**Benchtop engraving machine for keys, locks and tags**

**Who needs it**
- Lock workshops of utilities and public estates departments. They number keys, cylinders, padlocks and plant tags from a PC.
- They buy in tendered lots and keep a machine ten years. Wearing parts must be catalogue parts that can be changed with hand tools.

**What it must do**
- Engraving field 254 × 203.2 mm with 25.4 mm of vertical travel, as in existing job files
- Carry 3 kg of jig and work
- Position across the field at 100 mm/s or more; turn the cutter at 14,000 rpm or more
- Take work up to 75 mm tall, after a change with hand tools
- Hold its depth on surfaces that vary by 2.5 mm; depth set by hand in steps of 0.03 mm or less
- Swap repeat workpieces without tools

**What it must fit**
- Stocked cutters, 4.37 mm diameter × 165 mm, loaded from above
- Existing jigs for T-slots: mouth 8.5 mm, lip 4.5 mm, chamber 17.5 × 5 mm, pitch 50.8 mm
- PC with USB; 230 V through an IEC C14 inlet, 320 W

**Limits**
- At most 550 mm wide, 650 mm deep, 420 mm high; at most 25 kg
- Indoor bench among brass chips; about one hour of cutting a day
- Electrical safety to EN 60204-1. STOP cuts drive power without software, and nothing restarts by itself.

**Volume and cost**
- 400 machines a year
- Works cost up to €1,500; tooling up to €30,000 for the whole product

**The maker**
- A small machine builder with sheet-metal work, CNC turning and milling, welding, wiring and assembly. Regular suppliers do castings, plastic mouldings and formings, extrusions, springs, gears, circuit boards and surface treatment.

# The design

**What the work pushes back with**

The forces are small. I allow 30 N sideways at the cutter. A moving table of about 4 kg with 3 kg on it, accelerated at 2 m/s², needs 14 N. If something presses on the work with 50 N, friction adds 10 N. So each horizontal axis needs about 54 N.

I let the table move front to back under a fixed bridge, and a carriage move sideways on the bridge. A travelling bridge over a fixed table would have to carry the sideways rails, screw and motor on its own bearings, and drag their leads along. With the table moving, the depth inside the frame is 203 of saddle, 207 of stroke and 15 of stop bolts: 425 mm. Across, the carriage takes 80, its stroke 258 and two stops 36: 374 mm. Both fit the bench space.

A 56 mm stepper drives each of the two through a three-start lead screw of 10.16 mm lead. It has about 0.3 N m left at 750 rpm, which is 127 mm/s. At 60% efficiency that gives 2π × 0.3 × 0.6 / 0.01016 = 111 N, twice the need. Ball screws would only add cost. Two 608 bearings at each screw's far end take the thrust, and a beam coupling rated 2.5 N m sits at the motor. The bearings slide into their housing, as a press fit would take a press at every change; the screw's shoulder and the lock nut hold them against a rib.

**Depth taken from the work, not from the frame**

A depth step of 0.03 mm is the hard target. One way is a stiff frame and a programmed height. But a 12.7 mm rail spanning 374 mm bends: 75 N at mid-span gives FL³/48EI = 0.31 mm if its ends merely rest. Keys and padlocks aren't flat to 0.03 mm either. So a nose round the cutter rides on the work, and only the cutter's projection beyond it sets the depth. Frame bending then drops out.

The nose hangs on a ring with a 0.635 mm thread and 25 notches, so one click is 0.025 mm. The spindle slide runs on two 8 mm rods and isn't fixed to the Z nut. A sleeve round the nut lifts it, and a spring presses it down. Once the nose lands, the sleeve can travel 3 mm further, and a sensor sees it drop away. The spring has 1.8 N/mm. A collar sets its compression between 8 and 22 mm, so 14 to 40 N. With 5 N more at full float and 6 N of slide weight, the nose presses with 51 N at most. The nose stands 54 mm ahead of the front rail and the rails are 117 apart, so that rail sees 51 × 171 / 117 = 75 N, the load used above.

The Z stepper has a 2 mm lead. With 0.15 N m at 33% it gives about 155 N against 45 N of spring, and the screw holds itself without a brake. I stand the motor down in the carriage with its screw pointing up, which keeps the hand knob's top at 371 mm.

**A 165 mm cutter that drops in from above**

A motor on top of the spindle would block the cutter's way in and add its weight to the floating slide. So the shaft is hollow, and the motor stays at the back of the carriage. A 4 mm round belt steps 7,000 rpm up by 66/28 to 16,500 rpm. The spindle's pulley is a plain drum; the belt stays level and walks along it as the slide moves, with 1.6 mm left under the rim at the bottom. About 0.033 N m reaches the cutter; 30 N at 0.5 mm radius needs 0.015 N m. For one hour a day and this cost aim I take a brushed motor and accept that it will be replaced.

**Flat tags, small locks and tall padlocks**

The slots fix the table's section, so I buy it as a 6063 extrusion, saw it and drill it. Milling ten undercut slots into every table would cost more over the years than one die. Angles along the left and rear edges locate thin plates; they adjust from 0.5 to 2.5 mm above the table. A low vise pushes repeat pieces toward the rear angle with half a turn of a cam. Its highest point is 22 mm above the table, and the carriage passes at 24.4.

For tall work four screws free the table. Below it is a saddle bent from 3 mm sheet as a deep channel, with its floor 88 mm under the raised nose. The Y rails stand 310 apart, outside the channel. Two dowels, one round and one diamond-shaped, bring the table back to its place.

**Plates, sheet and skins**

The frame is two 6 mm side plates and two 8 mm cross plates of 6061, milled and dowelled. They weigh about 3.5 kg. In steel of the same thickness they would add 6.7 kg and break the 25 kg limit. Rail seats and the bores for motors and bearings are cut from one face of each plate. Shafts, rings and housings are turned; the tray, drawer, hood and carriage cover are laser-cut and bent. All sheet pieces are deburred before bending, as raw edges would cut hands and leads.

The two side covers and the nose are large hollow shells. Injection moulds of that size would use up the tooling money, so I form them from ABS sheet, 2.4 mm thick with at least 2° of draft. Pods on the covers hide the sideways motor and bearing. The motor is turned 19.5° to lie along its pod's sloping front; set square, its corner would touch the skin.

The electronics sit in the base under a closed deck, out of the chips. Both boards slide out on a drawer at the rear, and the motor leads plug into its face from outside. The keypad is one unbroken film over its switches. STOP is a latching mushroom button, as a membrane key isn't an emergency-stop device. Its red 30 mm head stands between the speed knobs and the keys, on a field of the film that is to be printed yellow (not in the model yet), and its collar bears on the nose itself. One contact opens the drive relay's coil; the other clears a hardware latch that drops the drive supply, and only START sets it again.

The carriage's 7 mm cable hangs in a free loop of 260 mm. I estimate its tightest bend at 31 mm, at the far right. That is 4.4 diameters, where moving cables usually want 7.5 or more, so its life is to be tested. Ordinary cable can't be trusted for ten years there; it has to be a type rated for moving at 4 diameters, here 28 mm. Whether one with twelve cores is only 7 mm thick, and whether the loop really keeps its 31 mm, must still be checked.

**Putting it together**

Spindle and carriage are built on the bench. The Y rails, screw and bearing blocks go between the cross plates. The blocks are tightened to the saddle where the rails hold them, and a shim meets the screw's height. The side plates then close round the carriage, and the frame goes on the tray. Covers, hood and nose come last, so they come off first for service.

**Check against the brief**

- Field and travel: met, 254 × 203.2 × 25.4 mm. Work thinner than 0.5 mm lies below the edge guides, which then have to come off.
- 3 kg: met. Thrust is 111 N against 54. With table, load and nose pressure (121 N) all at the middle of one Y rail, that rail sees 121 × 425 / 4 / 201 = 64 MPa; even its soft core yields only above some 300 MPa.
- Speeds: met by calculation, 127 mm/s and 16,500 rpm.
- Tall work: height met, 85 mm between the screw heads in the saddle and the carriage's cover. Pieces of 24 to 63 mm need packing. The saddle has no clamp of its own; a jig for its four thumbscrews is still to be designed.
- Depth: steps met, 0.025 mm; float met, 3 mm. Depth on real keys is to be tested.
- Tool-free swapping: met within the cam's 1.4 mm of stroke.
- Cutters, jigs and USB: met, with a 4.40 mm guide bore, slots of the brief's section and pitch, and a socket in the drawer's face.
- Mains: 230 V and inlet met, power not shown. The supply gives 24 V × 13.4 A, about 320 W. The drives take up to 11.6 A, or 278 W, and the supply's losses come on top. The draw has to be worked out from its efficiency; above 320 W, the spindle's current limit must come down.
- Size: met, 483 × 559 × 371 mm without plugs. Changing a cutter needs about 490 mm of free height.
- Mass: met, 20.4 kg.
- Catalogue wearing parts, changed with hand tools: met for the X, Y and spindle motors, the belt and the screw bearings. Missed for the rest: the lead screws need machined ends, the nose cone is turned to drawing, and bushings, spindle bearings and the Z nut are catalogue parts but are pressed or bonded in, so changing them takes a press. The bushings have to get slide fits with retaining rings, for which the Y bearing blocks and the spindle slide have to be longer. For the lead screws, the nose cone, the Z nut in its sleeve and the spindle I ask the buyer whether ready-made spares, changed with hand tools, will do. Motor life is to be tested.
- STOP and restart: met by the circuit; releasing the button starts nothing. EN 60204-1 is to be tested.
- Brass chips: electronics covered and ball bushings sealed, but lead screws and rails lie open. Their wear is to be tested; if it's too fast, they need covers.
- Cost: not costed, neither the €1,500 a machine nor the €30,000 of tooling. The formed covers, lead screws and brushed motor serve it.

Weak spots: a standing belt drags on the drum with an estimated 18 N, and the lightest spring setting with the slide's weight gives only 20, so long Z moves should be made with the spindle running. The drag has to be measured; if it's higher, the collar's lowest setting must go up. The belt and drum are open to the front above the guard and can draw in fingers; a guard fixed to the carriage has to enclose both, open only for the cutter and its knob, and a sprung lock has to hold the drum while the knob is turned. The left guide's screws hold in under 4 mm of aluminium; if repeated tightening wears the threads, they need wire inserts.

Open points, none of them in the model that follows:
- Release waits for the guard on the carriage, the drum's lock, the yellow field under STOP, the bushings' slide fits, the cable rated for its bend, the buyer's answer on spares, the jig for tall work, the sum for mains power and quotes for 400 machines a year and their tooling.
- It also waits for the tests named above: EN 60204-1, depth on real keys, the bend of the cable's loop, the belt's drag, and the life of cable, motor, guide threads, lead screws and rails.

design.py (build123d, millimetres) builds the pieces and their assembly, and ends with product, the parts list, where each made piece names the folder of its shop programs. Its other words: bodies: what moves as one, the first standing still; joins: how the copies of a body hold; joints: a tree, each at 0 in the pose drawn; stops: copies that meet at the end of a range; couples: gears, screws, belts and cables; followers: pushed along until they touch; springs: their two ends; cables: drawn only; order: each copy with the way it comes from, and how far; show: about six seconds of the product at work; bends: pressed aside as the other moves; carries: the load of its use; yearly: how many are made in a year; spec: the ratings, loads, sizes and flows of such a product; drives: what moves each axis; tools: tool points with their payload; unit: two parts of one bought reducer or screw. Part 1 of 4:

FILE: design.py
"""Benchtop three-axis rotary engraver: fixed bridge, moving T-slot table, floating belt-driven spindle."""

import functools
import math

from build123d import *


X, Y, Z = Vector(1, 0, 0), Vector(0, 1, 0), Vector(0, 0, 1)
BOTH = (-1, 1)

# ---------------------------------------------------------------- standards
PITCH = {2: 0.4, 2.5: 0.45, 3: 0.5, 4: 0.7, 5: 0.8}
CLEAR = {2: 2.4, 2.5: 2.7, 3: 3.4, 4: 4.5, 5: 5.5}
CAP_HEAD = {2: 3.8, 2.5: 4.5, 3: 5.5, 4: 7, 5: 8.5}
SUNK_HEAD = 2.24  # ISO 10642, times the thread
CLINCH = {3: (4.2, 6.3, 1.5), 4: (5.4, 7.9, 2)}  # shank, body, height
M4_WASHER, M4_NUT = (9, 4.3, 0.8), (4, 7, 3.2)  # ISO 7089, ISO 4032
LEAD_IN = 0.5
N23_SIDE, N23_BOLTS, N23_PILOT, N23_SHAFT = 56.4, 47.14, 38.1, 6.35  # NEMA 23
N23_LONG, N23_FLANGE, N23_REACH = 41, 5, 20.6
N17_SIDE, N17_BOLTS, N17_PILOT, N17_LONG = 42.3, 31, 22, 34  # NEMA 17
DC_D, DC_LONG, DC_BOLTS, DC_PILOT, DC_SHAFT, DC_REACH = 42, 66, 29, 17.5, 5, 20  # size 775
B608, B688 = (8, 22, 7, 12.5), (8, 16, 5, 10.6)  # bore, outside, width, outside of the inner ring
RAIL_D, BUSH_D, BUSH_LONG = 12.7, 22.225, 31.75  # half-inch shafting and ball bushing
ROD_D, ROD_BUSH_D, ROD_BUSH_LONG = 8, 15, 45  # LM8LUU
GRIP, PIN_GRIP, B688_GRIP = 0.025, 0.02, 0.004  # interference of ball bushings, dowels and an inner ring (k5)

# ---------------------------------------------------------------- travel
X_TRAVEL, Y_TRAVEL, Z_TRAVEL, FLOAT = 254, 203.2, 25.4, 3
OVERRUN, Z_OVERRUN = 2, 1

# ---------------------------------------------------------------- base
SHEET, SHEET_R = 1.5, 1.5
FOOT_H, FOOT_D = 3, 20
TRAY_HALF, DEPTH, TRAY_H, TRAY_LIP = 191, 460, 53.5, 20
DECK_Z = FOOT_H + TRAY_H
FRAME_Z = DECK_Z + SHEET
FEET = [(s * 165, y) for s in BOTH for y in (28, DEPTH - 28)]
DECK_SCREWS = [(s * 181, y) for s in BOTH for y in (40, 235, 418)]
WALL_Z = 28  # height of the fittings in the rear wall
INLET_X, INLET_CUT, INLET_BOLTS = 135, (47.4, 28), 40
FAN_X, FAN_SIDE, FAN_THICK, FAN_BOLTS, FILTER_THICK = 55, 40, 10, 32, 4
SUPPLY_AT, SUPPLY_SIZE, SUPPLY_BOLTS = (110, 272), (115, 215, 30), (50, 150)
TERMINALS, TERMINAL_PITCH, TERMINAL_Z = 9, 9.5, 18
MAINS_EARTH_AT, BOND_EARTH_AT, DECK_EARTH_AT, EARTH_WAY_Y = (150, 405), (92, 425), (135, 453), 452.6
EARTH_STUD, EARTH_PAD, TOOTHED_WASHER, LUG_T = 16, 14, (8, 4.3, 0.5), 0.8
DRAWER_X, DRAWER_HALF, DRAWER_FRONT, DRAWER_EAR, DRAWER_SILL = -82, 89, 255, 13, 6
GLIDE_D, GLIDE_H = 10, 5
STANDOFF_H, BOARD_T, BOARD_CORNER = 6, 1.6, 2
CONTROLLER_AT, CONTROLLER_SIZE = (DRAWER_X, 403.5), (170, 110)
CONTROLLER_HOLES = [(x, y) for x in (-80, 6, 80) for y in (-50, 50)]
SPEED_BOARD_AT, SPEED_BOARD_SIZE = (-117, 295), (96, 64)
SPEED_BOARD_HOLES = [(x, y) for x in (-43, 43) for y in (-27, 27)]
CONTROLLER_PLUGS = {"supply": (75, -30), "fan": (68, -47), "speed": (-42, -46), "panel": (-11, -46), "y home": (19, -49), "stop": (36, -47)}  # on the board
# The sockets in the drawer's face: place along the controller's rear edge, and width of the window
REAR_SOCKETS = {"loom": (-61, 24), "x home": (-39, 14), "aux": (-24.5, 11), "usb": (-8, 14), "y motor": (20, 12), "x motor": (42, 12), "fourth axis": (64, 12)}
SOCKET_WINDOW_H, SOCKET_UP = 13, 4
PEG_D, PEG_Y, LOOM_PEGS = 3, 51.9, 10.7  # Micro-Fit 3.0
SPEED_PLUG = (4, 24)
GROMMET_D, EDGE_GROMMET_D, GROMMET_BORE = 14, 10, 7.5  # with its split grommet out, a hole passes the lead's plug
RIBBON_X, RIBBON_WAY = -70, (36, 8)

# ---------------------------------------------------------------- shell
HALF_IN, SHELL_OUT, POD_OUT = 187, 204, 241.5
SHELL_Z, SILL_Z, ROOF_Z = 59, 146, 312.5
TOWER_FOOT_Y, TOWER_TOP_Y = 233, 292
LEAN = math.degrees(math.atan2(TOWER_TOP_Y - TOWER_FOOT_Y, ROOF_Z - SILL_Z))
SKIN, DRAFT, SEAM = 2.4, 2, 0.3
SHELL_CORNER, SHELL_EDGE, POD_CORNER, POD_EDGE, POD_ROOT = 7, 5.5, 8, 6, 3
SHELL_OUTLINE = [(0, SHELL_Z), (DEPTH, SHELL_Z), (DEPTH, ROOF_Z), (TOWER_TOP_Y, ROOF_Z), (TOWER_FOOT_Y, SILL_Z), (0, SILL_Z)]
POD_OUTLINE = [(254, 159), (444, 159), (444, 246), (285, 246)]
POD_DRAFTS = (3, 16, 3, 3)  # underside, rear, top, front
GROOVES = [(11, 448, 81), (11, 448, 120), (302, 441, 290)]  # from y, to y, z
GROOVE_W, GROOVE_DRAFT, GROOVE_SKIN = 12, 11, 2.6
GROOVE_EDGE, GROOVE_ROOT = (3.8, 0.6), (1.7, 3.6)  # radii outside and inside
COVER_SCREWS = [(y, z) for _, _, z in GROOVES[:2] for y in (156, 295, 432)] + [(429, GROOVES[2][2])]
HOOD_REAR_Y, HOOD_LOW_Z, HOOD_R, HOOD_T = 457, 191, 5, 2
HOOD_HALF, HOOD_IN = HALF_IN - SEAM, HOOD_REAR_Y - HOOD_T
HOOD_TAB, HOOD_TAB_W, HOOD_PIN = 24, 24, (332, 298)
POST_SIZE, POST_Z, HOOD_SCREWS, POST_SCREWS = (12, 16), (200, 280), (208, 272), [(445, 224), (445, 256)]
POST_X = HALF_IN - POST_SIZE[0] / 2
LABEL_AT, LABEL_SIZE, FILM = (0, 379), (284, 82), 0.5

# ---------------------------------------------------------------- nose and panel
PANEL_SLOPE, PANEL_Y, PANEL_Z = 53.5, -57.4, 88.7
PANEL = Plane((0, PANEL_Y, PANEL_Z), x_dir=X, z_dir=(0, -math.sin(math.radians(PANEL_SLOPE)), math.cos(math.radians(PANEL_SLOPE))))
PANEL_MID, RECESS, RECESS_SIZE, RECESS_DRAFT, KEYPAD_SIZE = 26, 3, (364, 61), 40, (362, 59)
NOSE_EDGE, NOSE_CHIN, NOSE_DRAFT = 7, 5, 3  # radius; rise of the underside and draft in degrees
KEY, KEY_RISE, KEY_FILM = (16.5, 18), 0.6, 0.3
# The keypad is one sealed unit on the outside of the nose: board, spacer and overlay. Each key stands 0.2 over a switch 1.6 high with its solder,
# which closes after 0.25 more; the key lies level with the overlay only after 0.6, and has an open window under all of it
KEY_SPACER_T = 1.2
OVERLAY_Z = BOARD_T + KEY_SPACER_T
KEY_ROWS, KEY_PITCH, KEY_FIRST = (11.3, 36.7), 20.5, 64.5
STOP_AT, ALT_AT, JOG_AT, JOG_STEP, JOG_KEY = (-75, 26), (-46, 25), (29.5, 25), 14.3, (17, 17)
MODE_KEYS = [(x, s) for s in KEY_ROWS for x in (-25.5, -5)]
ROW_KEYS = [(KEY_FIRST + k * KEY_PITCH, s) for s in KEY_ROWS for k in range(6)]
JOG_KEYS = [(JOG_AT[0] + u * JOG_STEP, JOG_AT[1] + v * JOG_STEP) for u, v in ((0, 1), (1, 0), (0, -1), (-1, 0))]
KEYS = [ALT_AT, *MODE_KEYS, *JOG_KEYS, *ROW_KEYS]
LAMPS = [(STOP_AT[0], 44.8)] + [(x, s + 9.5) for x, s in MODE_KEYS + [ROW_KEYS[k] for k in (1, 5, 7, 11)]]
START_AT, LAMP = ROW_KEYS[-1], (6, 6)
STOP_HEAD, STOP_COLLAR, STOP_WINDOW, STOP_DEEP, STOP_NUT = 30, 20, 21, 28, (16, 20, 3)  # the mushroom button, whose collar passes keypad and board and bears on the nose
POTS, POT_BUSH, POT_SHAFT = [(-163 + 26 * k, 41) for k in range(3)], 7, 6
POT_HOLE, POT_WINDOW = POT_BUSH + 0.5, 13
KNOB_D, KNOB_H, KNOB_LIFT = 22, 16, 3.5
BADGE_AT, BADGE_SIZE = (-137, 12.5), (68, 21)
PANEL_PLUG, POT_PLUGS, EXPANDERS = (-75, 6), [(x, 13) for x, _ in POTS], [(-15, 24), (116, 24)]  # on the board's back
NOSE_WINDOWS = [([PANEL_PLUG], (30, 16)), (POT_PLUGS, (18, 14)), (EXPANDERS, (36, 18))]
RIB_X, RIB_T, RIB_SCREWS, CHIN_SCREWS = 178, 8, (85, 112), (-12, -42)

# ---------------------------------------------------------------- frame
SIDE_T, CROSS_T, NEST = 6, 8, 4.5
SIDE_OUT = HALF_IN + SIDE_T
FRONT_Y, REAR_Y = 5, 438  # front faces of the cross plates
FRONT_TOP, REAR_TOP = SILL_Z - NEST, SILL_Z
CROSS_SCREWS, CROSS_PIN, PIN_D = (68.5, 135), 101, 4
DECK_STAYS = (-120, 40, 120)
Y_RAIL_X, Y_RAIL_Z, Y_SCREW_Z, RAIL_SEAT = 155, 132.5, 86.5, 2
SCREW_D, SCREW_ROOT, SCREW_LEAD, SCREW_STARTS, JOURNAL = 12.7, 10.3, 10.16, 3, 8
NUT_D, NUT_LONG, NUT_FLANGE, NUT_BOLTS = 22, 28, (36, 25, 5), 29
HOUSING_D, HOUSING_FLANGE, HOUSING_BOLTS, HOUSING_RIB = 28, 46, 37, 2
HOUSING_LONG, LOCK_END = 2 * B608[2] + HOUSING_RIB, 11
BEARING_SPACER = (11.5, JOURNAL + 0.05, HOUSING_RIB)
COUPLING_D, COUPLING_LONG, COUPLING_STEP, COUPLING_HUB = 19, 22, 10.5, 6.5
CLAMP_OFF, CLAMP_SEAT = 6.4, 2.5  # the coupling's screws, from its axis and from its slit
BUFFER_D, Y_BUFFER_AT, X_BUFFER_AT = 10, (65, 111), (355, 203)
SWITCH_D, SWITCH_LONG, SWITCH_GAP, Y_HOME_AT, X_HOME_AT = 8, 30, 1, (-50, 112), (345, 228)
SIDE_WAY, LEFT_HOLE, LOOM_D, LEAD_D = (420, 180), (270, 191), 7, 5
INNER_CLIPS, REAR_HOLES = [(113, 95), (-127, 95)], [(s * 88, 88) for s in BOTH]  # on the rear plate; the left hole takes a clip from behind
OUTER_LOOM_CLIP = (-153, 110)
HOOD_CLIPS = [(-15, 286), (-105, 286)]
LOOP_DROOP, LOOP_SHOULDER_X, LOOP_FALL = 3, 9, 20  # the loom's free loop: its droop behind the carriage, and where and how far it falls away from the hood's clip

# ---------------------------------------------------------------- table (from its front edge)
TABLE_Y, TABLE_TOP, TABLE_T = 20, 166, 14
TABLE_Z = TABLE_TOP - TABLE_T
SLOT_PITCH, SLOT_FIRST, SLOT_TOP, SLOT_UNDER, SLOT_W, SLOT_LIP = 50.8, 12.7, 8.5, 6.35, 17.5, 4.5
TABLE_SCREW_X, TABLE_SCREW_IN, TABLE_PIN_IN, TABLE_PIN_D = 76.2, 7.5, 16, 3
GUIDE, GUIDE_T, GUIDE_UP = 12.7, 3.2, 1
TICK_STEP, TICK_W, TICK_DEEP, TICK_LONG = 6.35, 1, 0.3, (7, 3, 4.5, 3)
LEFT_THUMBS, REAR_THUMBS = (25.4, 101.6, 177.8), (-101.6, 0, 101.6)
THUMB_D, THUMB_LONG, THUMB_NECK, GUIDE_NECK = 12.5, 8, 3, 10
SADDLE_T, SADDLE_HALF, SADDLE_WING, SADDLE_LONG, SADDLE_Z, SADDLE_H = 3, 128, 177, 203, 100, 48.5
BAR_T, BAR_WEB, BAR_FLOOR_SCREWS = 20, 4, (-100, -35, 35, 100)
BLOCK_W, BLOCK_LONG, BLOCK_H, BLOCK_STUD_X, BLOCK_STUD, FLOAT_HOLE = 42, 33, 26, 15.5, 35, 5
NUT_BLOCK_W, NUT_BLOCK_LONG, NUT_BLOCK_H, NUT_BLOCK_SCREWS, SHIM_T = 50, 20, 26, 19, 0.5
WING_IN, WING_OUT, WING_T, WING_THUMBS = 128.5, 186, 3, (42, 154)
WING_X = (WING_IN + WING_OUT) / 2

# ---------------------------------------------------------------- quick vise (from the middle of its front face)
VISE_AT = Vector(-X_TRAVEL / 2 + SLOT_FIRST + SLOT_PITCH, TABLE_Y + 85, TABLE_TOP)
VISE_W, VISE_LONG, VISE_H = 76, 51, 13
JAW_W, JAW_T, JAW_GAP, JAW_HOLE_X = 115, 13, 6, 42
VISE_ROD_X, VISE_ROD_D, VISE_ROD_LONG, VISE_WELL, VISE_WELL_D = 26, 5, 40, 35, 9.5
VISE_PIN_Y, VISE_SCREW_Y, CAM_Y = 7, 20, 36
CAM_HEAD, CAM_HEAD_H, CAM_JOURNAL, CAM_D, CAM_THROW, PLUNGER_D = 22, 9, 16, 12, 0.7, 6
CAM_NECK = [(VISE_H + s * (PLUNGER_D + 0.4)) / 2 for s in BOTH]
LEVER_D, LEVER_LONG, LEVER_Z, LEVER_HEADING, LEVER_SEAT = 6.35, 59, 17.8, 60, 12

# ---------------------------------------------------------------- head (from the tip of the nose cone)
HEAD = Vector(-X_TRAVEL / 2, TABLE_Y + Y_TRAVEL, TABLE_TOP + Z_TRAVEL)
X_RAILS_Y, X_RAIL_Z, X_SCREW_Y, X_SCREW_Z = (54, 171), 16, 86, 13
CAR_HALF, CAR_FRONT, CAR_REAR, CAR_H = 38.5, 14.5, 187, 29.5
LUG_X, LUG_REAR, LUG_H, CAR_WINDOW = 26, 62, 37, (49, 51)
CHEEK_T, CHEEK_Y, CHEEK_SCREWS = 11, (90, 165), (108, 147)
TOP_Z, TOP_T, TOP_SLOT, TOP_SLOT_REAR, TOP_ROUND = 89, 6, 11.5, 101, 2
MOTOR_Y, Z_SCREW_Y, Z_MOTOR_Z = 132, 55, 64
CAR_COVER_FRONT, CAR_COVER_REAR, CAR_COVER_TOP, CAR_COVER_LIP, CAR_COVER_HOLE = 12.5, 191, 116, 6.8, 33
CAR_COVER_SCREWS = [(97, 83), (157, 83), (48, 32.5), (156, 4.5)]
CAR_CLIP_AT, CLIP_POST = (0, X_RAIL_Z), (8, 20, 6)  # the post (across, long, stud) keeps the loom behind the work
SPACER_D, SPACER_LONG = 6, TOP_Z - Z_MOTOR_Z
ROD_X, ROD_Y = 23, 24
SLIDE_HALF, SLIDE_REAR, SLIDE_H, CRADLE_H, SPLIT = 32.5, 33.5, 48, 35, 0.5
SLIDE_TOP = TOP_Z - Z_OVERRUN
SLIDE_Z = SLIDE_TOP - SLIDE_H
LEDGE_Z = SLIDE_Z - Z_TRAVEL
CAP_HALF, CAP_FACE, CAP_FRONT, CAP_SEAT = 22.5, 12.5, 16.5, 6
CAP_SCREWS = [(s * 17, z) for s in BOTH for z in (6, CRADLE_H - 6)]
ARM_HALF, ARM_Z, ARM_T, ARM_Y, ARM_SCREWS = 11, 99, 5, (17, 78), [(s * 6, 25) for s in BOTH]
Z_SCREW_D, Z_LEAD, Z_SCREW_TOP = 8, 2, 175
SLEEVE_D, SLEEVE_LONG, SLEEVE_FLANGE, SLEEVE_FLANGE_T, SLEEVE_FLAT, KEEPER_R = 14, 51, 36, 4, 10.5, 13.2
# 1.8 N/mm: 14 to 39 N over the collar's range. With the slide's 6 N, even the least is more than the 18 N that skids the standing belt along its drum.
Z_SPRING_D, Z_SPRING_WIRE, Z_SPRING_COILS, Z_SPRING_FITTED, Z_SPRING_FREE = 18, 1.5, 5.5, 27, 42
COLLAR_D, COLLAR_LONG, COLLAR_WELL, COLLAR_WELL_D = 24, 36, 14, 20
COLLAR_Z = ARM_Z + ARM_T + Z_SPRING_FITTED - COLLAR_WELL
Z_KNOB_D, Z_KNOB_LONG, Z_KNOB_Z = 14, 18, 162
KNURL_BAND, KNURL_GROOVE = 6, (1, 0.3)  # at the top of collar and knob; width and depth of the groove under it
SENSOR_SIZE, SENSOR_HOLE, SENSOR_GAP, Z_HOME_X, FLAG = (8, 23, 7.4), 13, 1.2, 28, (9, 14, 1)
SURFACE_D, SURFACE_PITCH, SURFACE_LONG, SURFACE_R, SURFACE_GAP = 5, 0.5, 12, 15.3, 0.3
GUARD_T, GUARD_FRONT, GUARD_FACE, GUARD_REAR, GUARD_Z, GUARD_H = 2, 23, 15.5, 12, 28, 73.5
GUARD_SCREWS = [(7, SLIDE_Z + 10.5), (7, SLIDE_Z + 31)]

# ---------------------------------------------------------------- spindle (from the tip of the nose cone)
QUILL_D, QUILL_Z, QUILL_LONG, QUILL_BORE = 22.2, 18, 79, 14
MICRO_THREAD, MICRO_PITCH, MICRO_CLICKS = 19.05, 0.635, 25  # 3/4-40 UNS
MICRO_D, MICRO_Z, MICRO_LONG, MICRO_SPIGOT, MICRO_BORE, NOTCH_R, NOTCH_D = 22.6, 5, 21, 6, 12, 11.6, 2
RETAINER_THREAD, RETAINER_PITCH, RETAINER_Z, RETAINER_LONG = 19, 0.75, 2.5, 8.2
CONE_FLANGE, CONE_FLANGE_T, CONE_D, CONE_TIP, CONE_BORE = 16, 1.3, 11, 7, 5
POINTER_R, POINTER_T, POINTER_Z, POINTER_SCREWS = 10.5, 0.2, 35, (-2.1, 2.1)
WAVE_T, SHAFT_COLLAR, SHAFT_TOP = 0.8, (9, 1.5), 121
PULLEY_D, PULLEY_RIM, PULLEY_BORE, PULLEY_LONG, PULLEY_SET, PULLEY_SET_TURN = 24, 27, 8, 34, 20, -15
PULLEY_RIM_T, PULLEY_DISH = 1, (22, 1)  # the rim stays 1.6 over the belt at the bottom of the stroke
PULLEY_Z, PULLEY_FACE = QUILL_Z + QUILL_LONG, PULLEY_LONG - PULLEY_DISH[1]
BELT_D, BELT_Z, DRIVE_D, DRIVE_RIM, DRIVE_Z, DRIVE_H = 4, 101, 62, 68, 97, 14
CUTTER_D, CUTTER_LONG, CUTTER_TIP = 4.37, 165, -20  # 11/64 x 6 1/2 inch top-loading cutter
NUB_D, NUB_H, NUB_THREAD, NUB_PITCH, NUB_DEEP = 15, 7, 10, 0.75, 6


# ================================================================ features
HOLE_TABLE = []  # every hole that has been put in a piece, as on its drawing


def toward(point, direction):
    """A place whose z points along direction."""
    return Location(Plane(Vector(point), z_dir=direction))


def pattern(radius, count, first=0):
    return [(radius * math.cos(a), radius * math.sin(a)) for a in (math.radians(first + 360 * k / count) for k in range(count))]


def square(side, turn=0):
    return pattern(side / math.sqrt(2), 4, 45 + turn)


def block(x, y, z, mode=Mode.ADD):
    """A box between pairs of limits."""
    with Locations((sum(x) / 2, sum(y) / 2, sum(z) / 2)):
        Box(abs(x[1] - x[0]), abs(y[1] - y[0]), abs(z[1] - z[0]), mode=mode)


def rod(d, start, length, direction=Z, mode=Mode.ADD):
    with Locations(toward(start, direction)):
        Cylinder(d / 2, length, align=(Align.CENTER, Align.CENTER, Align.MIN), mode=mode)


def prism(plane, points, depth, corner=0, mode=Mode.ADD):
    with BuildSketch(plane) as outline:
        with BuildLine():
            Polyline(*points, close=True)
        make_face()
        if corner:
            fillet(outline.vertices(), corner)
    extrude(outline.sketch, depth, dir=plane.z_dir, mode=mode)


def pad(plane, points, size, depth, corner, turn=0, taper=0, mode=Mode.ADD):
    """Rectangles with round corners, raised from a plane or sunk into it."""
    with BuildSketch(plane) as outline:
        with Locations(*points):
            RectangleRounded(*size, corner, rotation=turn)
    extrude(outline.sketch, depth, taper=taper, mode=mode)


def turned(profile, mode=Mode.ADD):
    """A body round the z axis from (diameter, z) points."""
    with BuildSketch(Plane.XZ) as half:
        with BuildLine():
            Polyline(*[(d / 2, z) for d, z in profile], close=True)
        make_face()
    revolve(half.sketch, Axis.Z, mode=mode)


def tube_profile(outside, bore, length):
    return [(bore, 0), (outside, 0), (outside, length), (bore, length)]


def tube(outside, bore, length):
    with BuildPart() as part:
        turned(tube_profile(outside, bore, length))
    return part.part


def folded(plane, middle_line, span, t=SHEET, r=SHEET_R):
    """Bent sheet: its middle line in a plane, from span[0] to span[1] along that plane's normal."""
    with BuildSketch(plane.offset(span[0])) as section:
        with BuildLine():
            FilletPolyline(*middle_line, radius=r + t / 2)
        trace(line_width=t)
    extrude(section.sketch, span[1] - span[0], dir=plane.z_dir)


def hexagon(across, z, depth, mode=Mode.ADD):
    prism(Plane.XY.offset(z), pattern(across / math.sqrt(3), 6), depth, mode=mode)


def holes(points, out, d, depth, kind="drilled", through=True, pitch=None, seat=None, sink=0):
    """Holes into the face whose normal is out. kind: drilled, tapped, reamed, bored or milled; seat: a counterbore's diameter and depth; sink: a 90 degree mouth's diameter."""
    pitch = pitch or (PITCH[d] if kind == "tapped" else 0)
    HOLE_TABLE.extend(dict(at=Vector(p), out=out, d=d, depth=depth, kind=kind, through=through, pitch=pitch, seat=seat, sink=sink) for p in points)
    down = dict(align=(Align.CENTER, Align.CENTER, Align.MAX), mode=Mode.SUBTRACT)
    with Locations(*[toward(p, out) for p in points]):
        Cylinder(d / 2, depth, **down)
        if pitch and not through:
            Cylinder((d - pitch) / 2, depth + 2 * pitch, **down)
        if seat:
            Cylinder(seat[0] / 2, seat[1], **down)
        if sink:
            Cone(d / 2, sink / 2, (sink - d) / 2, **down)


def tapped(points, out, m, depth, through=False, pitch=None):
    holes(points, out, m, depth, "tapped", through, pitch)


def countersunk(points, out, m, depth):
    holes(points, out, CLEAR[m], depth, sink=SUNK_HEAD * m)


def seats(points, out, d, depth, kind="milled", through=False):
    """Fitting bores, each with its lead-in."""
    holes(points, out, d, depth, kind, through, sink=d + 2 * LEAD_IN)


def inset(points, by):
    """An anticlockwise polygon with its sides moved inward, by one amount or by one for each side."""
    by = by if isinstance(by, list) else [by] * len(points)
    sides = []
    for (a, b), (c, d), move in zip(points, points[1:] + points[:1], by):
        run = math.hypot(c - a, d - b)
        u, v = (b - d) / run, (c - a) / run
        sides.append((u, v, u * a + v * b + move))
    return [((e * v - f * q) / (p * v - q * u), (p * f - u * e) / (p * v - q * u)) for (p, q, e), (u, v, f) in zip(sides[-1:] + sides, sides)]


def slope(degrees):
    return math.tan(math.radians(degrees))


def drafted(outline, drafts, datum, start, end, wall):
    """A solid along x with drafted sides, whose outline holds at x = datum; wall shrinks it all round."""
    with BuildPart() as body:
        for x in (start, end):
            with BuildSketch(Plane.YZ.offset(x)):
                Polygon(*inset(outline, [(x - datum) * slope(a) + wall / math.cos(math.radians(a)) for a in drafts]), align=None)
        loft(ruled=True)
    return body.part


def edges_at(shape, x):
    return [e for e in shape.edges() if abs(e.bounding_box().min.X - x) < 0.01 and abs(e.bounding_box().max.X - x) < 0.01]


def risers(shape):
    return [e for e in shape.edges() if e.bounding_box().size.X > 1]


# ================================================================ shell
@functools.cache
def side_cover_body(wall=0, skirt=0):
    """The right cover as a solid, from its rim at x = 0; with wall, the room inside it."""
    face, pod_face, floor = SHELL_OUT - HALF_IN, POD_OUT - HALF_IN, SIDE_T + (wall or GROOVE_SKIN)
    with BuildPart() as pod:
        add(drafted(POD_OUTLINE, POD_DRAFTS, face, face - 5, pod_face - wall, wall))
        fillet(risers(pod), POD_CORNER - wall)
        fillet(edges_at(pod, pod_face - wall), POD_EDGE - wall)
    with BuildPart() as body:
        add(drafted(SHELL_OUTLINE, [DRAFT] * 6, 0, -skirt, face - wall, wall))
        foot = min(risers(body), key=lambda e: (e.center() - Vector(0, TOWER_FOOT_Y, SILL_Z)).length).center()
        fillet([e for e in risers(body) if (e.center() - foot).length > 1], SHELL_CORNER - wall)
        fillet(min(risers(body), key=lambda e: (e.center() - foot).length), SHELL_CORNER + wall)
        fillet(edges_at(body, face - wall), SHELL_EDGE - wall)
        add(pod.part)
        width = GROOVE_W + 2 * wall * (1 / math.cos(math.radians(GROOVE_DRAFT)) - slope(GROOVE_DRAFT))
        with BuildSketch(Plane.YZ.offset(face - wall)):
            for start, end, z in GROOVES:
                with Locations(((start + end) / 2, z)):
                    SlotCenterToCenter(end - start - GROOVE_W, width)
        extrude(amount=floor - face, taper=GROOVE_DRAFT, mode=Mode.SUBTRACT)
        fillet(edges_at(body, floor - wall), GROOVE_ROOT[wall > 0])
        flank = max((f for f in body.faces().filter_by(Axis.X) if abs(f.center().X - face + wall) < 0.01), key=lambda f: f.area)
        root, *mouths = sorted(flank.inner_wires(), key=lambda w: -w.bounding_box().size.Z)
        fillet([e for w in mouths for e in w.edges()], GROOVE_EDGE[wall > 0])
        fillet(root.edges(), POD_ROOT + wall)
    return body.part


def make_right_cover():
    with BuildPart() as cover:
        add(side_cover_body())
        add(side_cover_body(SKIN, 1), mode=Mode.SUBTRACT)
        split(bisect_by=Plane.YZ.offset(SEAM), keep=Keep.TOP)
        holes([(SIDE_T + GROOVE_SKIN, y, z) for y, z in COVER_SCREWS], X, 3.8, GROOVE_SKIN)
    return cover.part


def make_left_cover():
    with BuildPart() as cover:
        add(make_right_cover())
        mirror(about=Plane.YZ, mode=Mode.REPLACE)
    return cover.part


def nose_body(wall=0, skirt=0):
    """The nose as a solid, from its rim at y = 0; with wall, the room inside it."""
    reach, span = 100, 2 * SHELL_OUT
    with BuildPart() as body:
        prism(Plane.YZ.offset(-span), [(skirt, SHELL_Z + wall - skirt * slope(NOSE_CHIN)), (skirt, SILL_Z - wall + skirt * slope(NOSE_DRAFT)),
                                       (-reach, SILL_Z - wall - reach * slope(NOSE_DRAFT)), (-reach, SHELL_Z + wall + reach * slope(NOSE_CHIN))], 2 * span)
        rim, tip = SHELL_OUT - wall + skirt * slope(NOSE_DRAFT), SHELL_OUT - wall - reach * slope(NOSE_DRAFT)
        prism(Plane.XY, [(-tip, -reach), (tip, -reach), (rim, skirt), (-rim, skirt)], ROOF_Z, mode=Mode.INTERSECT)
        split(bisect_by=PANEL.offset(RECESS - wall), keep=Keep.BOTTOM)
        fillet([e for e in body.edges() if e.center().Y < skirt - 1], NOSE_EDGE - wall)
        grow = 2 * wall * slope(45 - RECESS_DRAFT / 2)
        pad(PANEL.offset(-wall), [(0, PANEL_MID)], (RECESS_SIZE[0] + grow, RECESS_SIZE[1] + grow), RECESS + 0.5, 3 + grow / 2, taper=-RECESS_DRAFT, mode=Mode.SUBTRACT)
    return body.part


def on_panel(points, height=0):
    return [PANEL.from_local_coords((x, s, height)) for x, s in points]


CHIN_OUT = -Z.rotate(Axis.X, -NOSE_CHIN)


def on_chin(x, y, inward=0):
    """A point on the nose's underside, or so far above it."""
    return Vector(x, y, SHELL_Z - y * slope(NOSE_CHIN)) - CHIN_OUT * inward


CHIN_T = SKIN * math.cos(math.radians(NOSE_CHIN))
NOSE_SCREWS = [on_chin(s * RIB_X, y) for s in BOTH for y in CHIN_SCREWS]


def make_nose():
    with BuildPart() as nose:
        add(nose_body())
        add(nose_body(SKIN, 1), mode=Mode.SUBTRACT)
        for points, size in NOSE_WINDOWS:
            pad(PANEL, points, size, -SKIN, 3.5, mode=Mode.SUBTRACT)
        holes(on_panel(POTS), PANEL.z_dir, POT_HOLE, SKIN)
        holes(on_panel([STOP_AT]), PANEL.z_dir, STOP_NUT[0] + 0.5, SKIN, "milled")
        holes(NOSE_SCREWS, CHIN_OUT, CLEAR[5], SKIN)
    return nose.part


KEY_SHAPES = [([ALT_AT, *MODE_KEYS, *ROW_KEYS], KEY, 2.5, 0), (JOG_KEYS, JOG_KEY, 2.5, 45), (LAMPS, LAMP, 1, 0)]  # places, size, corner, turn


def key_pillows(z, shrink=0):
    """The embossed keys and lamp windows, standing on the plane at z."""
    for points, size, corner, turn in KEY_SHAPES:
        pad(Plane.XY.offset(z), points, (size[0] - shrink, size[1] - shrink), KEY_RISE, corner - shrink / 2, turn, taper=30)


def make_keypad():
    """One unbroken film, left clear over the lamps."""
    with BuildPart() as hollows:
        key_pillows(0, KEY_FILM)
    with BuildPart() as keypad:
        pad(Plane.XY, [(0, PANEL_MID)], KEYPAD_SIZE, KEY_FILM, BOARD_CORNER)
        key_pillows(KEY_FILM)
        add(hollows.part, mode=Mode.SUBTRACT)
        top = KEY_FILM + KEY_RISE
        holes([(*p, top) for p in POTS], Z, POT_WINDOW, top, "milled")
        holes([(*STOP_AT, top)], Z, STOP_WINDOW, top, "milled")
    return keypad.part


def make_key_spacer():  # adhesive on both faces
    with BuildPart() as spacer:
        pad(Plane.XY, [(0, PANEL_MID)], KEYPAD_SIZE, KEY_SPACER_T, BOARD_CORNER)
        for points, size, corner, turn in KEY_SHAPES:
            pad(Plane.XY, points, size, KEY_SPACER_T, corner, turn, mode=Mode.SUBTRACT)
        holes([(*p, KEY_SPACER_T) for p in POTS], Z, POT_WINDOW, KEY_SPACER_T)
        holes([(*STOP_AT, KEY_SPACER_T)], Z, STOP_WINDOW, KEY_SPACER_T, "milled")
    return spacer.part


def make_badge():
    with BuildPart() as badge:
        pad(Plane.XY, [(0, 0)], BADGE_SIZE, FILM, 2)
    return badge.part


def make_hood_label():
    with BuildPart() as label:
        pad(Plane.XY, [(0, 0)], LABEL_SIZE, FILM, 2)
    return label.part


def make_nose_rib():  # it stands on the front plate; the nose slides on until its panel lies against it, and is screwed to it from below
    low, high = on_panel([(0, 0), (0, 2 * PANEL_MID)], -SKIN)
    heel, toe = [(y, on_chin(0, y).Z + SKIN) for y in (FRONT_Y, low.Y)]
    with BuildPart() as rib:
        prism(Plane.YZ.offset(-RIB_T / 2), [heel, (FRONT_Y, high.Z), (high.Y, high.Z), (low.Y, low.Z), toe], RIB_T)
        tapped([(0, FRONT_Y, z) for z in RIB_SCREWS], Y, 4, 10)
        tapped([on_chin(0, y, CHIN_T) for y in CHIN_SCREWS], CHIN_OUT, 4, 10)
    return rib.part


def make_hood():
    """Its two tabs slide on to pins in the side plates, and four screws from behind hold it."""
    top, rear, side = ROOF_Z - HOOD_T / 2, HOOD_REAR_Y - HOOD_T / 2, HOOD_HALF - HOOD_T / 2
    (pin_y, pin_z), relief, half = HOOD_PIN, 2 * HOOD_T + 1.5, HOOD_TAB_W / 2
    with BuildPart() as hood:
        folded(Plane.YZ, [(TOWER_TOP_Y, top), (rear, top), (rear, HOOD_LOW_Z)], (-HOOD_HALF, HOOD_HALF), HOOD_T, HOOD_R)
        for s in BOTH:  # reliefs beside the tabs
            block((s * (HOOD_HALF - relief), s * HOOD_HALF), (pin_y - half - 2, pin_y + half + 2), (ROOF_Z - HOOD_T, ROOF_Z), Mode.SUBTRACT)
        folded(Plane.XZ, [(-side, ROOF_Z - HOOD_TAB), (-side, top), (side, top), (side, ROOF_Z - HOOD_TAB)], (-pin_y - half, -pin_y + half), HOOD_T, HOOD_T)
        with BuildSketch(Plane.YZ):
            with Locations((pin_y + 2 - half, pin_z)):
                SlotCenterToCenter(HOOD_TAB_W, PIN_D + 0.4)
        extrude(amount=HOOD_HALF, both=True, mode=Mode.SUBTRACT)
        holes([(s * POST_X, HOOD_REAR_Y, z) for s in BOTH for z in HOOD_SCREWS], Y, 5.2, HOOD_T)
        holes([(x, HOOD_REAR_Y, z) for x, z in HOOD_CLIPS], Y, 4, HOOD_T)
    return hood.part


def make_hood_post():
    width, depth = POST_SIZE
    with BuildPart() as post:
        block((-width / 2, width / 2), (HOOD_IN - depth, HOOD_IN), POST_Z)
        tapped([(width / 2, *p) for p in POST_SCREWS], X, 4, width, True)
        tapped([(0, HOOD_IN, z) for z in HOOD_SCREWS], Y, 4, 10)
    return post.part


# ================================================================ base
STANDOFFS = [(at[0] + x, at[1] + y) for at, spots in ((CONTROLLER_AT, CONTROLLER_HOLES), (SPEED_BOARD_AT, SPEED_BOARD_HOLES)) for x, y in spots]
SUPPLY_HOLES = [(s * SUPPLY_BOLTS[0] / 2, t * SUPPLY_BOLTS[1] / 2) for s in BOTH for t in BOTH]
SUPPLY_SCREWS = [(SUPPLY_AT[0] + x, SUPPLY_AT[1] + y) for x, y in SUPPLY_HOLES]
EARTH_WAY = (BOND_EARTH_AT[0], EARTH_WAY_Y)
INLET_SCREWS = [(INLET_X, WALL_Z + s * INLET_BOLTS / 2) for s in BOTH]
DRAWER_SCREWS = [(DRAWER_X + s * (DRAWER_HALF + DRAWER_EAR - 6), WALL_Z) for s in BOTH]
DRAWER_Z = SHEET + GLIDE_H
FAN_SCREWS = [(FAN_X + x, WALL_Z + z) for x, z in square(FAN_BOLTS)]
DECK_STAY_SCREWS = [(x, y + CROSS_T / 2) for y in (FRONT_Y, REAR_Y) for x in DECK_STAYS]


def make_tray():
    m, bend = SHEET / 2, SHEET + SHEET_R
    side, lip, top = TRAY_HALF - m, TRAY_HALF - TRAY_LIP, TRAY_H - m
    with BuildPart() as tray:
        folded(Plane.XZ, [(-lip, top), (-side, top), (-side, m), (side, m), (side, top), (lip, top)], (bend - DEPTH, -bend))
        folded(Plane.YZ, [(m, TRAY_H), (m, m), (DEPTH - m, m), (DEPTH - m, TRAY_H)], (bend - TRAY_HALF, TRAY_HALF - bend))
        for y in (0, DEPTH - SHEET):  # the end walls close the corners
            block((-TRAY_HALF, TRAY_HALF), (y, y + SHEET), (bend, TRAY_H))
        holes([(*p, TRAY_H) for p in DECK_SCREWS], Z, CLINCH[4][0], SHEET)
        holes([(*p, SHEET) for p in SUPPLY_SCREWS], Z, CLEAR[4], SHEET)
        holes([(*p, SHEET) for p in (MAINS_EARTH_AT, BOND_EARTH_AT)], Z, 4, SHEET)  # each in a pad of bare metal
        pad(Plane.XY, [(x, 90) for x in range(-110, 111, 20)], (4, 60), SHEET, 1.9, mode=Mode.SUBTRACT)  # air outlet
        rear = Plane.XZ.offset(-DEPTH)  # the rear wall's openings
        pad(rear, [(INLET_X, WALL_Z)], INLET_CUT, SHEET, 1, mode=Mode.SUBTRACT)
        pad(rear, [(DRAWER_X, DRAWER_SILL + TRAY_H / 2)], (2 * DRAWER_HALF + 2, TRAY_H), SHEET, 1, mode=Mode.SUBTRACT)
        holes([(x, DEPTH, z) for x, z in INLET_SCREWS + DRAWER_SCREWS], Y, CLINCH[3][0], SHEET)
        holes([(x, DEPTH, z) for x, z in FAN_SCREWS], Y, CLEAR[3], SHEET)
        holes([(FAN_X, DEPTH, WALL_Z)], Y, FAN_SIDE - 4, SHEET)
    return tray.part


def make_drawer():  # carries both boards out through the rear wall
    """It stands as it does in the tray, whose underside is z = 0."""
    m, left, right = SHEET / 2, DRAWER_X - DRAWER_HALF, DRAWER_X + DRAWER_HALF
    with BuildPart() as drawer:
        folded(Plane.YZ, [(DRAWER_FRONT, DRAWER_Z + m), (DEPTH + m, DRAWER_Z + m), (DEPTH + m, TRAY_H)], (left, right))
        block((left - DRAWER_EAR, right + DRAWER_EAR), (DEPTH, DEPTH + SHEET), (DRAWER_Z + SHEET + SHEET_R, TRAY_H))
        holes([(*p, DRAWER_Z + SHEET) for p in STANDOFFS], Z, CLINCH[3][0], SHEET)
        holes([(x, DEPTH + SHEET, z) for x, z in DRAWER_SCREWS], Y, 4, SHEET)
        for x, width in REAR_SOCKETS.values():
            pad(Plane.XZ.offset(-DEPTH), [(CONTROLLER_AT[0] + x, DRAWER_Z + STANDOFF_H + BOARD_T + 6)], (width, SOCKET_WINDOW_H), -SHEET, 1, mode=Mode.SUBTRACT)
    return drawer.part


def make_deck():  # lid of the electronics
    with BuildPart() as deck:
        pad(Plane.XY, [(0, DEPTH / 2)], (2 * TRAY_HALF, DEPTH), SHEET, 1)
        holes([(*p, SHEET) for p in DECK_SCREWS + DECK_STAY_SCREWS], Z, CLEAR[4], SHEET)
        holes([(*DECK_EARTH_AT, SHEET)], Z, 4, SHEET)  # in a pad of bare metal
        with BuildSketch(Plane.XY):  # open to the edge, so that the earth lead needn't be threaded
            with Locations((EARTH_WAY[0], EARTH_WAY[1] + 5)):
                SlotCenterToCenter(10, EDGE_GROMMET_D, rotation=90)
        extrude(amount=SHEET, mode=Mode.SUBTRACT)
        pad(Plane.XY, [(RIBBON_X, 0)], (RIBBON_WAY[0], 2 * RIBBON_WAY[1]), SHEET, 1, mode=Mode.SUBTRACT)
    return deck.part


def bare_board(size, screws, d=3.2):
    with BuildPart() as board:
        pad(Plane.XY, [(0, 0)], size, BOARD_T, BOARD_CORNER)
        holes([(*p, BOARD_T) for p in screws], Z, d, BOARD_T)
    return board.part


def make_controller_board():
    pegs = [REAR_SOCKETS["loom"][0] + s * LOOM_PEGS / 2 for s in BOTH] + [x for name, (x, _) in REAR_SOCKETS.items() if name not in ("loom", "usb")]
    with BuildPart() as board:
        add(bare_board(CONTROLLER_SIZE, CONTROLLER_HOLES))
        holes([(x, PEG_Y, BOARD_T) for x in pegs], Z, PEG_D, BOARD_T)
    return board.part


def make_speed_board():
    return bare_board(SPEED_BOARD_SIZE, SPEED_BOARD_HOLES)


def on_panel_board(points):
    return [(x, s - PANEL_MID) for x, s in points]


def make_panel_board():
    with BuildPart() as board:
        add(bare_board(KEYPAD_SIZE, on_panel_board(POTS), POT_HOLE))
        holes([(*p, BOARD_T) for p in on_panel_board([STOP_AT])], Z, STOP_WINDOW, BOARD_T, "milled")
    return board.part


# ================================================================ frame
X_RAILS = [(HEAD.Y + y, HEAD.Z + X_RAIL_Z) for y in X_RAILS_Y]
X_SCREW = (HEAD.Y + X_SCREW_Y, HEAD.Z + X_SCREW_Z)
X_MOTOR_SCREWS = [(X_SCREW[0] + y, X_SCREW[1] + z) for y, z in square(N23_BOLTS, -LEAN)]
X_HOUSING_SCREWS = [(X_SCREW[0] + y, X_SCREW[1] + z) for y, z in pattern(HOUSING_BOLTS / 2, 3)]
Y_MOTOR_SCREWS = [(x, Y_SCREW_Z + z) for x, z in square(N23_BOLTS)]
Y_HOUSING_SCREWS = [(x, Y_SCREW_Z + z) for x, z in pattern(HOUSING_BOLTS / 2, 3, 90)]
CROSS_MIDS = (FRONT_Y + CROSS_T / 2, REAR_Y + CROSS_T / 2)
FRAME_SCREWS = [(y, z) for y in CROSS_MIDS for z in CROSS_SCREWS]


def side_plate(s):
    """What both side plates have. The inner face is x = 0, and s points outward."""
    inner = lambda points: [(0, *p) for p in points]
    outer = lambda points: [(s * SIDE_T, *p) for p in points]
    prism(Plane.YZ, inset(SHELL_OUTLINE, NEST), s * SIDE_T, corner=4)
    seats(inner(X_RAILS), -s * X, RAIL_D + 0.02, RAIL_SEAT)
    countersunk(outer(X_RAILS), s * X, 5, SIDE_T)
    countersunk(outer(POST_SCREWS), s * X, 4, SIDE_T)
    holes(inner([HOOD_PIN]), -s * X, PIN_D - PIN_GRIP, SIDE_T, "reamed")
    holes(inner(FRAME_SCREWS), -s * X, CLEAR[4], SIDE_T)
    holes(inner([(y, CROSS_PIN) for y in CROSS_MIDS]), -s * X, PIN_D + 0.02, SIDE_T, "reamed")
    tapped(inner(COVER_SCREWS), -s * X, 3, SIDE_T, True)
    tapped(inner([X_BUFFER_AT]), -s * X, 4, SIDE_T, True)
    holes(inner([SIDE_WAY]), -s * X, GROMMET_D, SIDE_T)
    return inner


def make_right_plate():
    with BuildPart() as plate:
        inner = side_plate(1)
        holes(inner([X_SCREW]), -X, N23_PILOT + 0.05, SIDE_T, "milled")
        tapped(inner(X_MOTOR_SCREWS), -X, 4, SIDE_T, True)
    return plate.part


def make_left_plate():
    with BuildPart() as plate:
        inner = side_plate(-1)
        holes(inner([X_SCREW]), X, HOUSING_D, SIDE_T, "milled")
        tapped(inner(X_HOUSING_SCREWS), X, 4, SIDE_T, True)
        tapped(inner([X_HOME_AT]), X, SWITCH_D, SIDE_T, True, pitch=1)
        tapped(inner([LEFT_HOLE]), X, 3, SIDE_T, True)
    return plate.part


def cross_plate(s, top):
    """What both cross plates have. The inner face is y = 0, and s points outward."""
    inner = lambda points: [(x, 0, z) for x, z in points]
    rails = [(side * Y_RAIL_X, Y_RAIL_Z) for side in BOTH]
    block((-HALF_IN, HALF_IN), (0, s * CROSS_T), (FRAME_Z, top))
    seats(inner(rails), -s * Y, RAIL_D + 0.02, RAIL_SEAT)
    countersunk([(x, s * CROSS_T, z) for x, z in rails], s * Y, 5, CROSS_T)
    for side in BOTH:
        tapped([(side * HALF_IN, s * CROSS_T / 2, z) for z in CROSS_SCREWS], side * X, 4, 12)
        holes([(side * HALF_IN, s * CROSS_T / 2, CROSS_PIN)], side * X, PIN_D - PIN_GRIP, 8, "reamed", False)
    tapped([(x, s * CROSS_T / 2, FRAME_Z) for x in DECK_STAYS], -Z, 4, 10)
    return inner


def make_front_plate():
    with BuildPart() as plate:
        inner = cross_plate(-1, FRONT_TOP)
        holes(inner([(0, Y_SCREW_Z)]), Y, HOUSING_D, CROSS_T, "milled")
        tapped(inner(Y_HOUSING_SCREWS), Y, 4, CROSS_T, True)
        tapped(inner([Y_HOME_AT]), Y, SWITCH_D, CROSS_T, True, pitch=1)
        holes(inner([(s * RIB_X, z) for s in BOTH for z in RIB_SCREWS]), Y, CLEAR[4], CROSS_T)
    return plate.part


def make_rear_plate():
    with BuildPart() as plate:
        inner = cross_plate(1, REAR_TOP)
        holes(inner([(0, Y_SCREW_Z)]), -Y, N23_PILOT + 0.05, CROSS_T, "milled")
        tapped(inner([*Y_MOTOR_SCREWS, *INNER_CLIPS, *REAR_HOLES, OUTER_LOOM_CLIP]), -Y, 4, CROSS_T, True)
    return plate.part


X_RAIL_LONG = 2 * (HALF_IN + RAIL_SEAT)
Y_RAIL_LONG = REAR_Y - FRONT_Y - CROSS_T + 2 * RAIL_SEAT
ROD_LONG = TOP_Z - LEDGE_Z + 2 * RAIL_SEAT


def shaft_profile(d, length):
    return [(0, 0), (d - 0.8, 0), (d, 0.4), (d, length - 0.4), (d - 0.8, length), (0, length)]


def guide_shaft(d, length, m):
    """Cut from shafting that is sold with a 60 HRC skin, ground to h6; its soft core takes the threads."""
    with BuildPart() as shaft:
        turned(shaft_profile(d, length))
        tapped([(0, 0, 0)], -Z, m, 3 * m)
        tapped([(0, 0, length)], Z, m, 3 * m)
    return shaft.part


def make_x_rail():
    return guide_shaft(RAIL_D, X_RAIL_LONG, 5)


def make_y_rail():
    return guide_shaft(RAIL_D, Y_RAIL_LONG, 5)


def make_z_rod():
    return guide_shaft(ROD_D, ROD_LONG, 4)


def housing_profile():
    """The flange bears on the plate at z = 0; both bearings slide in (H7) and stop on the rib between them."""
    seat, rib, low, high, pilot = B608[1] + 0.008, 18.5, -SIDE_T, HOUSING_LONG - SIDE_T, HOUSING_D - 0.03
    return [(seat + 1, low), (pilot - 1, low), (pilot, low + 0.5), (pilot, 0), (HOUSING_FLANGE, 0), (HOUSING_FLANGE, 5), (HOUSING_D, 5), (HOUSING_D, high), (seat + 1, high), (seat, high - 0.5),
            (seat, high - B608[2]), (rib, high - B608[2]), (rib, low + B608[2]), (seat, low + B608[2]), (seat, low + 0.5)]


def make_bearing_housing():
    with BuildPart() as housing:
        turned(housing_profile())
        holes([(*p, 5) for p in pattern(HOUSING_BOLTS / 2, 3)], Z, CLEAR[4], 5)
    return housing.part


def make_bearing_spacer():
    """Between the inner rings of a thrust pair. It is ground to suit its housing, so that the lock nut comes down hard on it just as the balls' play is taken up."""
    return tube(*BEARING_SPACER)


# ================================================================ table
TOP_SLOTS = [-X_TRAVEL / 2 + SLOT_FIRST + k * SLOT_PITCH for k in range(5)]
TABLE_SCREWS = [(s * TABLE_SCREW_X, y) for y in (TABLE_SCREW_IN, SADDLE_LONG - TABLE_SCREW_IN) for s in BOTH]
TABLE_PINS = [(s * TABLE_SCREW_X, y) for y in (TABLE_PIN_IN, SADDLE_LONG - TABLE_PIN_IN) for s in BOTH]
BLOCKS = [(s * Y_RAIL_X, y) for s in BOTH for y in (BLOCK_LONG / 2, SADDLE_LONG - BLOCK_LONG / 2)]
BLOCK_STUDS = [(x + s * BLOCK_STUD_X, y) for x, y in BLOCKS for s in BOTH]
BAR_MIDS = (BAR_T / 2, SADDLE_LONG - BAR_T / 2)
BAR_HALF, BAR_H = SADDLE_HALF - SADDLE_T, TABLE_Z - SADDLE_Z - SADDLE_T
BLOCK_Z = SADDLE_Z + SADDLE_H - SADDLE_T
THUMB_DOWN = TABLE_T / 2 + GUIDE_UP

def table_section():
    """The extrusion's outline: the underside is the top turned half round, with narrower mouths."""
    def face(mouth):
        points = [(X_TRAVEL / 2, TABLE_T)]
        for x in reversed(TOP_SLOTS):
            flank = [(mouth / 2, TABLE_T), (mouth / 2, TABLE_T - SLOT_LIP), (SLOT_W / 2, TABLE_T - SLOT_LIP), (SLOT_W / 2, SLOT_LIP)]
            points += [(x + u, z) for u, z in flank] + [(x - u, z) for u, z in reversed(flank)]
        return points + [(-X_TRAVEL / 2, TABLE_T)]
    return face(SLOT_TOP) + [(-x, TABLE_T - z) for x, z in face(SLOT_UNDER)]


def make_table():
    with BuildPart() as table:
        prism(Plane.XZ, table_section(), -Y_TRAVEL)
        countersunk([(*p, TABLE_T) for p in TABLE_SCREWS], Z, 4, TABLE_T)
        holes([(*p, TABLE_T) for p in TABLE_PINS], Z, TABLE_PIN_D + 0.03, TABLE_T, "reamed")
        tapped([(-X_TRAVEL / 2, y, TABLE_T / 2) for y in LEFT_THUMBS], -X, 4, SLOT_FIRST - SLOT_W / 2, True)
        tapped([(x, Y_TRAVEL, TABLE_T / 2) for x in REAR_THUMBS], Y, 4, 8)
    return table.part


def ticks(length):
    """Quarter-inch marks from the home corner: place and length."""
    return [(k * TICK_STEP, TICK_LONG[k % 4]) for k in range(1, round(length / TICK_STEP))]


def edge_guide(start, end, marks, thumbs):
    """An angle along x: its face is y = 0, its top z = 0."""
    with BuildPart() as guide:
        prism(Plane.YZ.offset(start), [(0, 0), (0, -GUIDE), (GUIDE_T, -GUIDE), (GUIDE_T, -GUIDE_T), (GUIDE, -GUIDE_T), (GUIDE, 0)], end - start)
        with BuildSketch(Plane.XY):
            for x, length in marks:
                with Locations((x, 0)):
                    SlotOverall(2 * length, TICK_W, rotation=90)
        extrude(amount=-TICK_DEEP, mode=Mode.SUBTRACT)
        with BuildSketch(Plane.XZ):  # the slots let the guide be set level with the work
            with Locations(*[(x, -THUMB_DOWN - 0.5) for x in thumbs]):
                SlotCenterToCenter(1.5, CLEAR[4], rotation=90)
        extrude(amount=-GUIDE_T, mode=Mode.SUBTRACT)
    return guide.part


REAR_GUIDE = (-GUIDE, X_TRAVEL, ticks(X_TRAVEL), [X_TRAVEL / 2 + x for x in REAR_THUMBS])
LEFT_GUIDE = (-Y_TRAVEL, -0.3, [(-x, length) for x, length in ticks(Y_TRAVEL)], [y - Y_TRAVEL for y in LEFT_THUMBS])


def make_rear_guide():
    return edge_guide(*REAR_GUIDE)


def make_left_guide():
    return edge_guide(*LEFT_GUIDE)


def make_wing_plate():
    with BuildPart() as wing:
        pad(Plane.XY, [(0, SADDLE_LONG / 2)], (WING_OUT - WING_IN, SADDLE_LONG), WING_T, 1)
        holes([(0, y, WING_T) for y in WING_THUMBS], Z, CLEAR[4], WING_T)
    return wing.part


def make_saddle():
    """A deep channel: with the table off, tall work stands 88 under the nose."""
    m = SADDLE_T / 2
    with BuildPart() as saddle:
        half = [(SADDLE_HALF - m, m), (SADDLE_HALF - m, SADDLE_H - m), (SADDLE_WING, SADDLE_H - m)]
        folded(Plane.XZ, [(-x, z) for x, z in reversed(half)] + half, (-SADDLE_LONG, 0), SADDLE_T, 4)
        holes([(*p, SADDLE_H) for p in BLOCK_STUDS], Z, 4, SADDLE_T)
        holes([(s * WING_X, y, SADDLE_H) for s in BOTH for y in WING_THUMBS], Z, CLINCH[4][0], SADDLE_T)
        holes([(x, y, SADDLE_T) for x in BAR_FLOOR_SCREWS for y in BAR_MIDS], Z, FLOAT_HOLE, SADDLE_T)
        holes([(s * NUT_BLOCK_SCREWS, SADDLE_LONG / 2, SADDLE_T) for s in BOTH], Z, FLOAT_HOLE, SADDLE_T)
    return saddle.part


def make_saddle_bar():
    """The outer face is y = 0."""
    with BuildPart() as bar:
        half = [(BAR_HALF - 4.5, 0), (BAR_HALF - 0.2, 4.3), (BAR_HALF - 0.2, BAR_H)]
        prism(Plane.XZ, half + [(-x, z) for x, z in reversed(half)], -BAR_T)
        pad(Plane.XZ.offset(-BAR_T), [(0, BAR_H / 2 - 1)], (2 * BAR_HALF - 20, 17), BAR_T - BAR_WEB, 6.5, mode=Mode.SUBTRACT)
        tapped([(s * TABLE_SCREW_X, TABLE_SCREW_IN, BAR_H) for s in BOTH], Z, 4, 12.5)
        holes([(s * TABLE_SCREW_X, TABLE_PIN_IN, BAR_H) for s in BOTH], Z, TABLE_PIN_D - PIN_GRIP, 8, "reamed", False)
        tapped([(x, BAR_T / 2, 0) for x in BAR_FLOOR_SCREWS], -Z, 4, 10.5)
        tapped([(s * Y_BUFFER_AT[0], 0, Y_BUFFER_AT[1] - SADDLE_Z - SADDLE_T) for s in BOTH], -Y, 4, 7.5)
    return bar.part


def make_bushing_block():
    """The top is z = 0. It floats 0.5 each way on the saddle's studs, and so takes its place from the rail before the nuts are tightened."""
    with BuildPart() as body:
        block((-BLOCK_W / 2, BLOCK_W / 2), (-BLOCK_LONG / 2, BLOCK_LONG / 2), (-BLOCK_H, 0))
        seats([(0, -BLOCK_LONG / 2, Y_RAIL_Z - BLOCK_Z)], -Y, BUSH_D - GRIP, BLOCK_LONG, "bored", True)
        holes([(s * BLOCK_STUD_X, 0, 0) for s in BOTH], Z, FLOAT_HOLE, BLOCK_H)
    return body.part


def make_nut_shim():
    """Cut in 0.1 to 0.9; the one that fills the gap between nut block and saddle goes in from behind, and leaves the screw unbent."""
    with BuildPart() as shim:
        pad(Plane.XY, [(0, 0)], (NUT_BLOCK_W, NUT_BLOCK_LONG), SHIM_T, 1)
        with BuildSketch(Plane.XY):
            with Locations(*[(s * NUT_BLOCK_SCREWS, -NUT_BLOCK_LONG / 2) for s in BOTH]):
                SlotCenterToCenter(NUT_BLOCK_LONG, CLEAR[4], rotation=90)
        extrude(amount=SHIM_T, mode=Mode.SUBTRACT)
    return shim.part


def make_nut_block():
    """The top is z = 0."""
    axis = Y_SCREW_Z - SADDLE_Z + SHIM_T
    with BuildPart() as body:
        block((-NUT_BLOCK_W / 2, NUT_BLOCK_W / 2), (-NUT_BLOCK_LONG / 2, NUT_BLOCK_LONG / 2), (-NUT_BLOCK_H, 0))
        seats([(0, -NUT_BLOCK_LONG / 2, axis)], -Y, NUT_D + 0.1, NUT_BLOCK_LONG, "bored", True)
        tapped([(s * NUT_BOLTS / 2, -NUT_BLOCK_LONG / 2, axis) for s in BOTH], -Y, 3, 9)
        tapped([(s * NUT_BLOCK_SCREWS, 0, 0) for s in BOTH], Z, 4, 10.5)
    return body.part


# ================================================================ quick vise
JAW_Y = VISE_LONG + JAW_GAP
PLUNGER_TIP = CAM_Y + CAM_D / 2 - CAM_THROW
PLUNGER_LONG = 24
LEVER_WAY = X.rotate(Axis.Z, LEVER_HEADING)
LEVER_ROOT = LEVER_WAY * CAM_HEAD / 2 + Z * LEVER_Z  # lever and cam pass under the carriage's cover, which is 24.4 over the table


def make_vise_base():
    mid = VISE_H / 2
    with BuildPart() as base:
        pad(Plane.XY, [(0, VISE_LONG / 2)], (VISE_W, VISE_LONG), VISE_H, 1)
        seats([(0, CAM_Y, VISE_H)], Z, CAM_JOURNAL, VISE_H, "bored", True)
        countersunk([(0, VISE_SCREW_Y, VISE_H)], Z, 4, VISE_H)
        holes([(0, VISE_PIN_Y, VISE_H)], Z, PIN_D - PIN_GRIP, VISE_H, "reamed")
        holes([(s * VISE_ROD_X, 0, mid) for s in BOTH], -Y, VISE_WELL_D, VISE_WELL, "flat", False)
        holes([(s * VISE_ROD_X, VISE_LONG, mid) for s in BOTH], Y, VISE_ROD_D + 0.05, VISE_LONG - VISE_WELL, "reamed")
        holes([(0, VISE_LONG, mid)], Y, PLUNGER_D + 0.2, VISE_LONG - CAM_Y - 5)
    return base.part
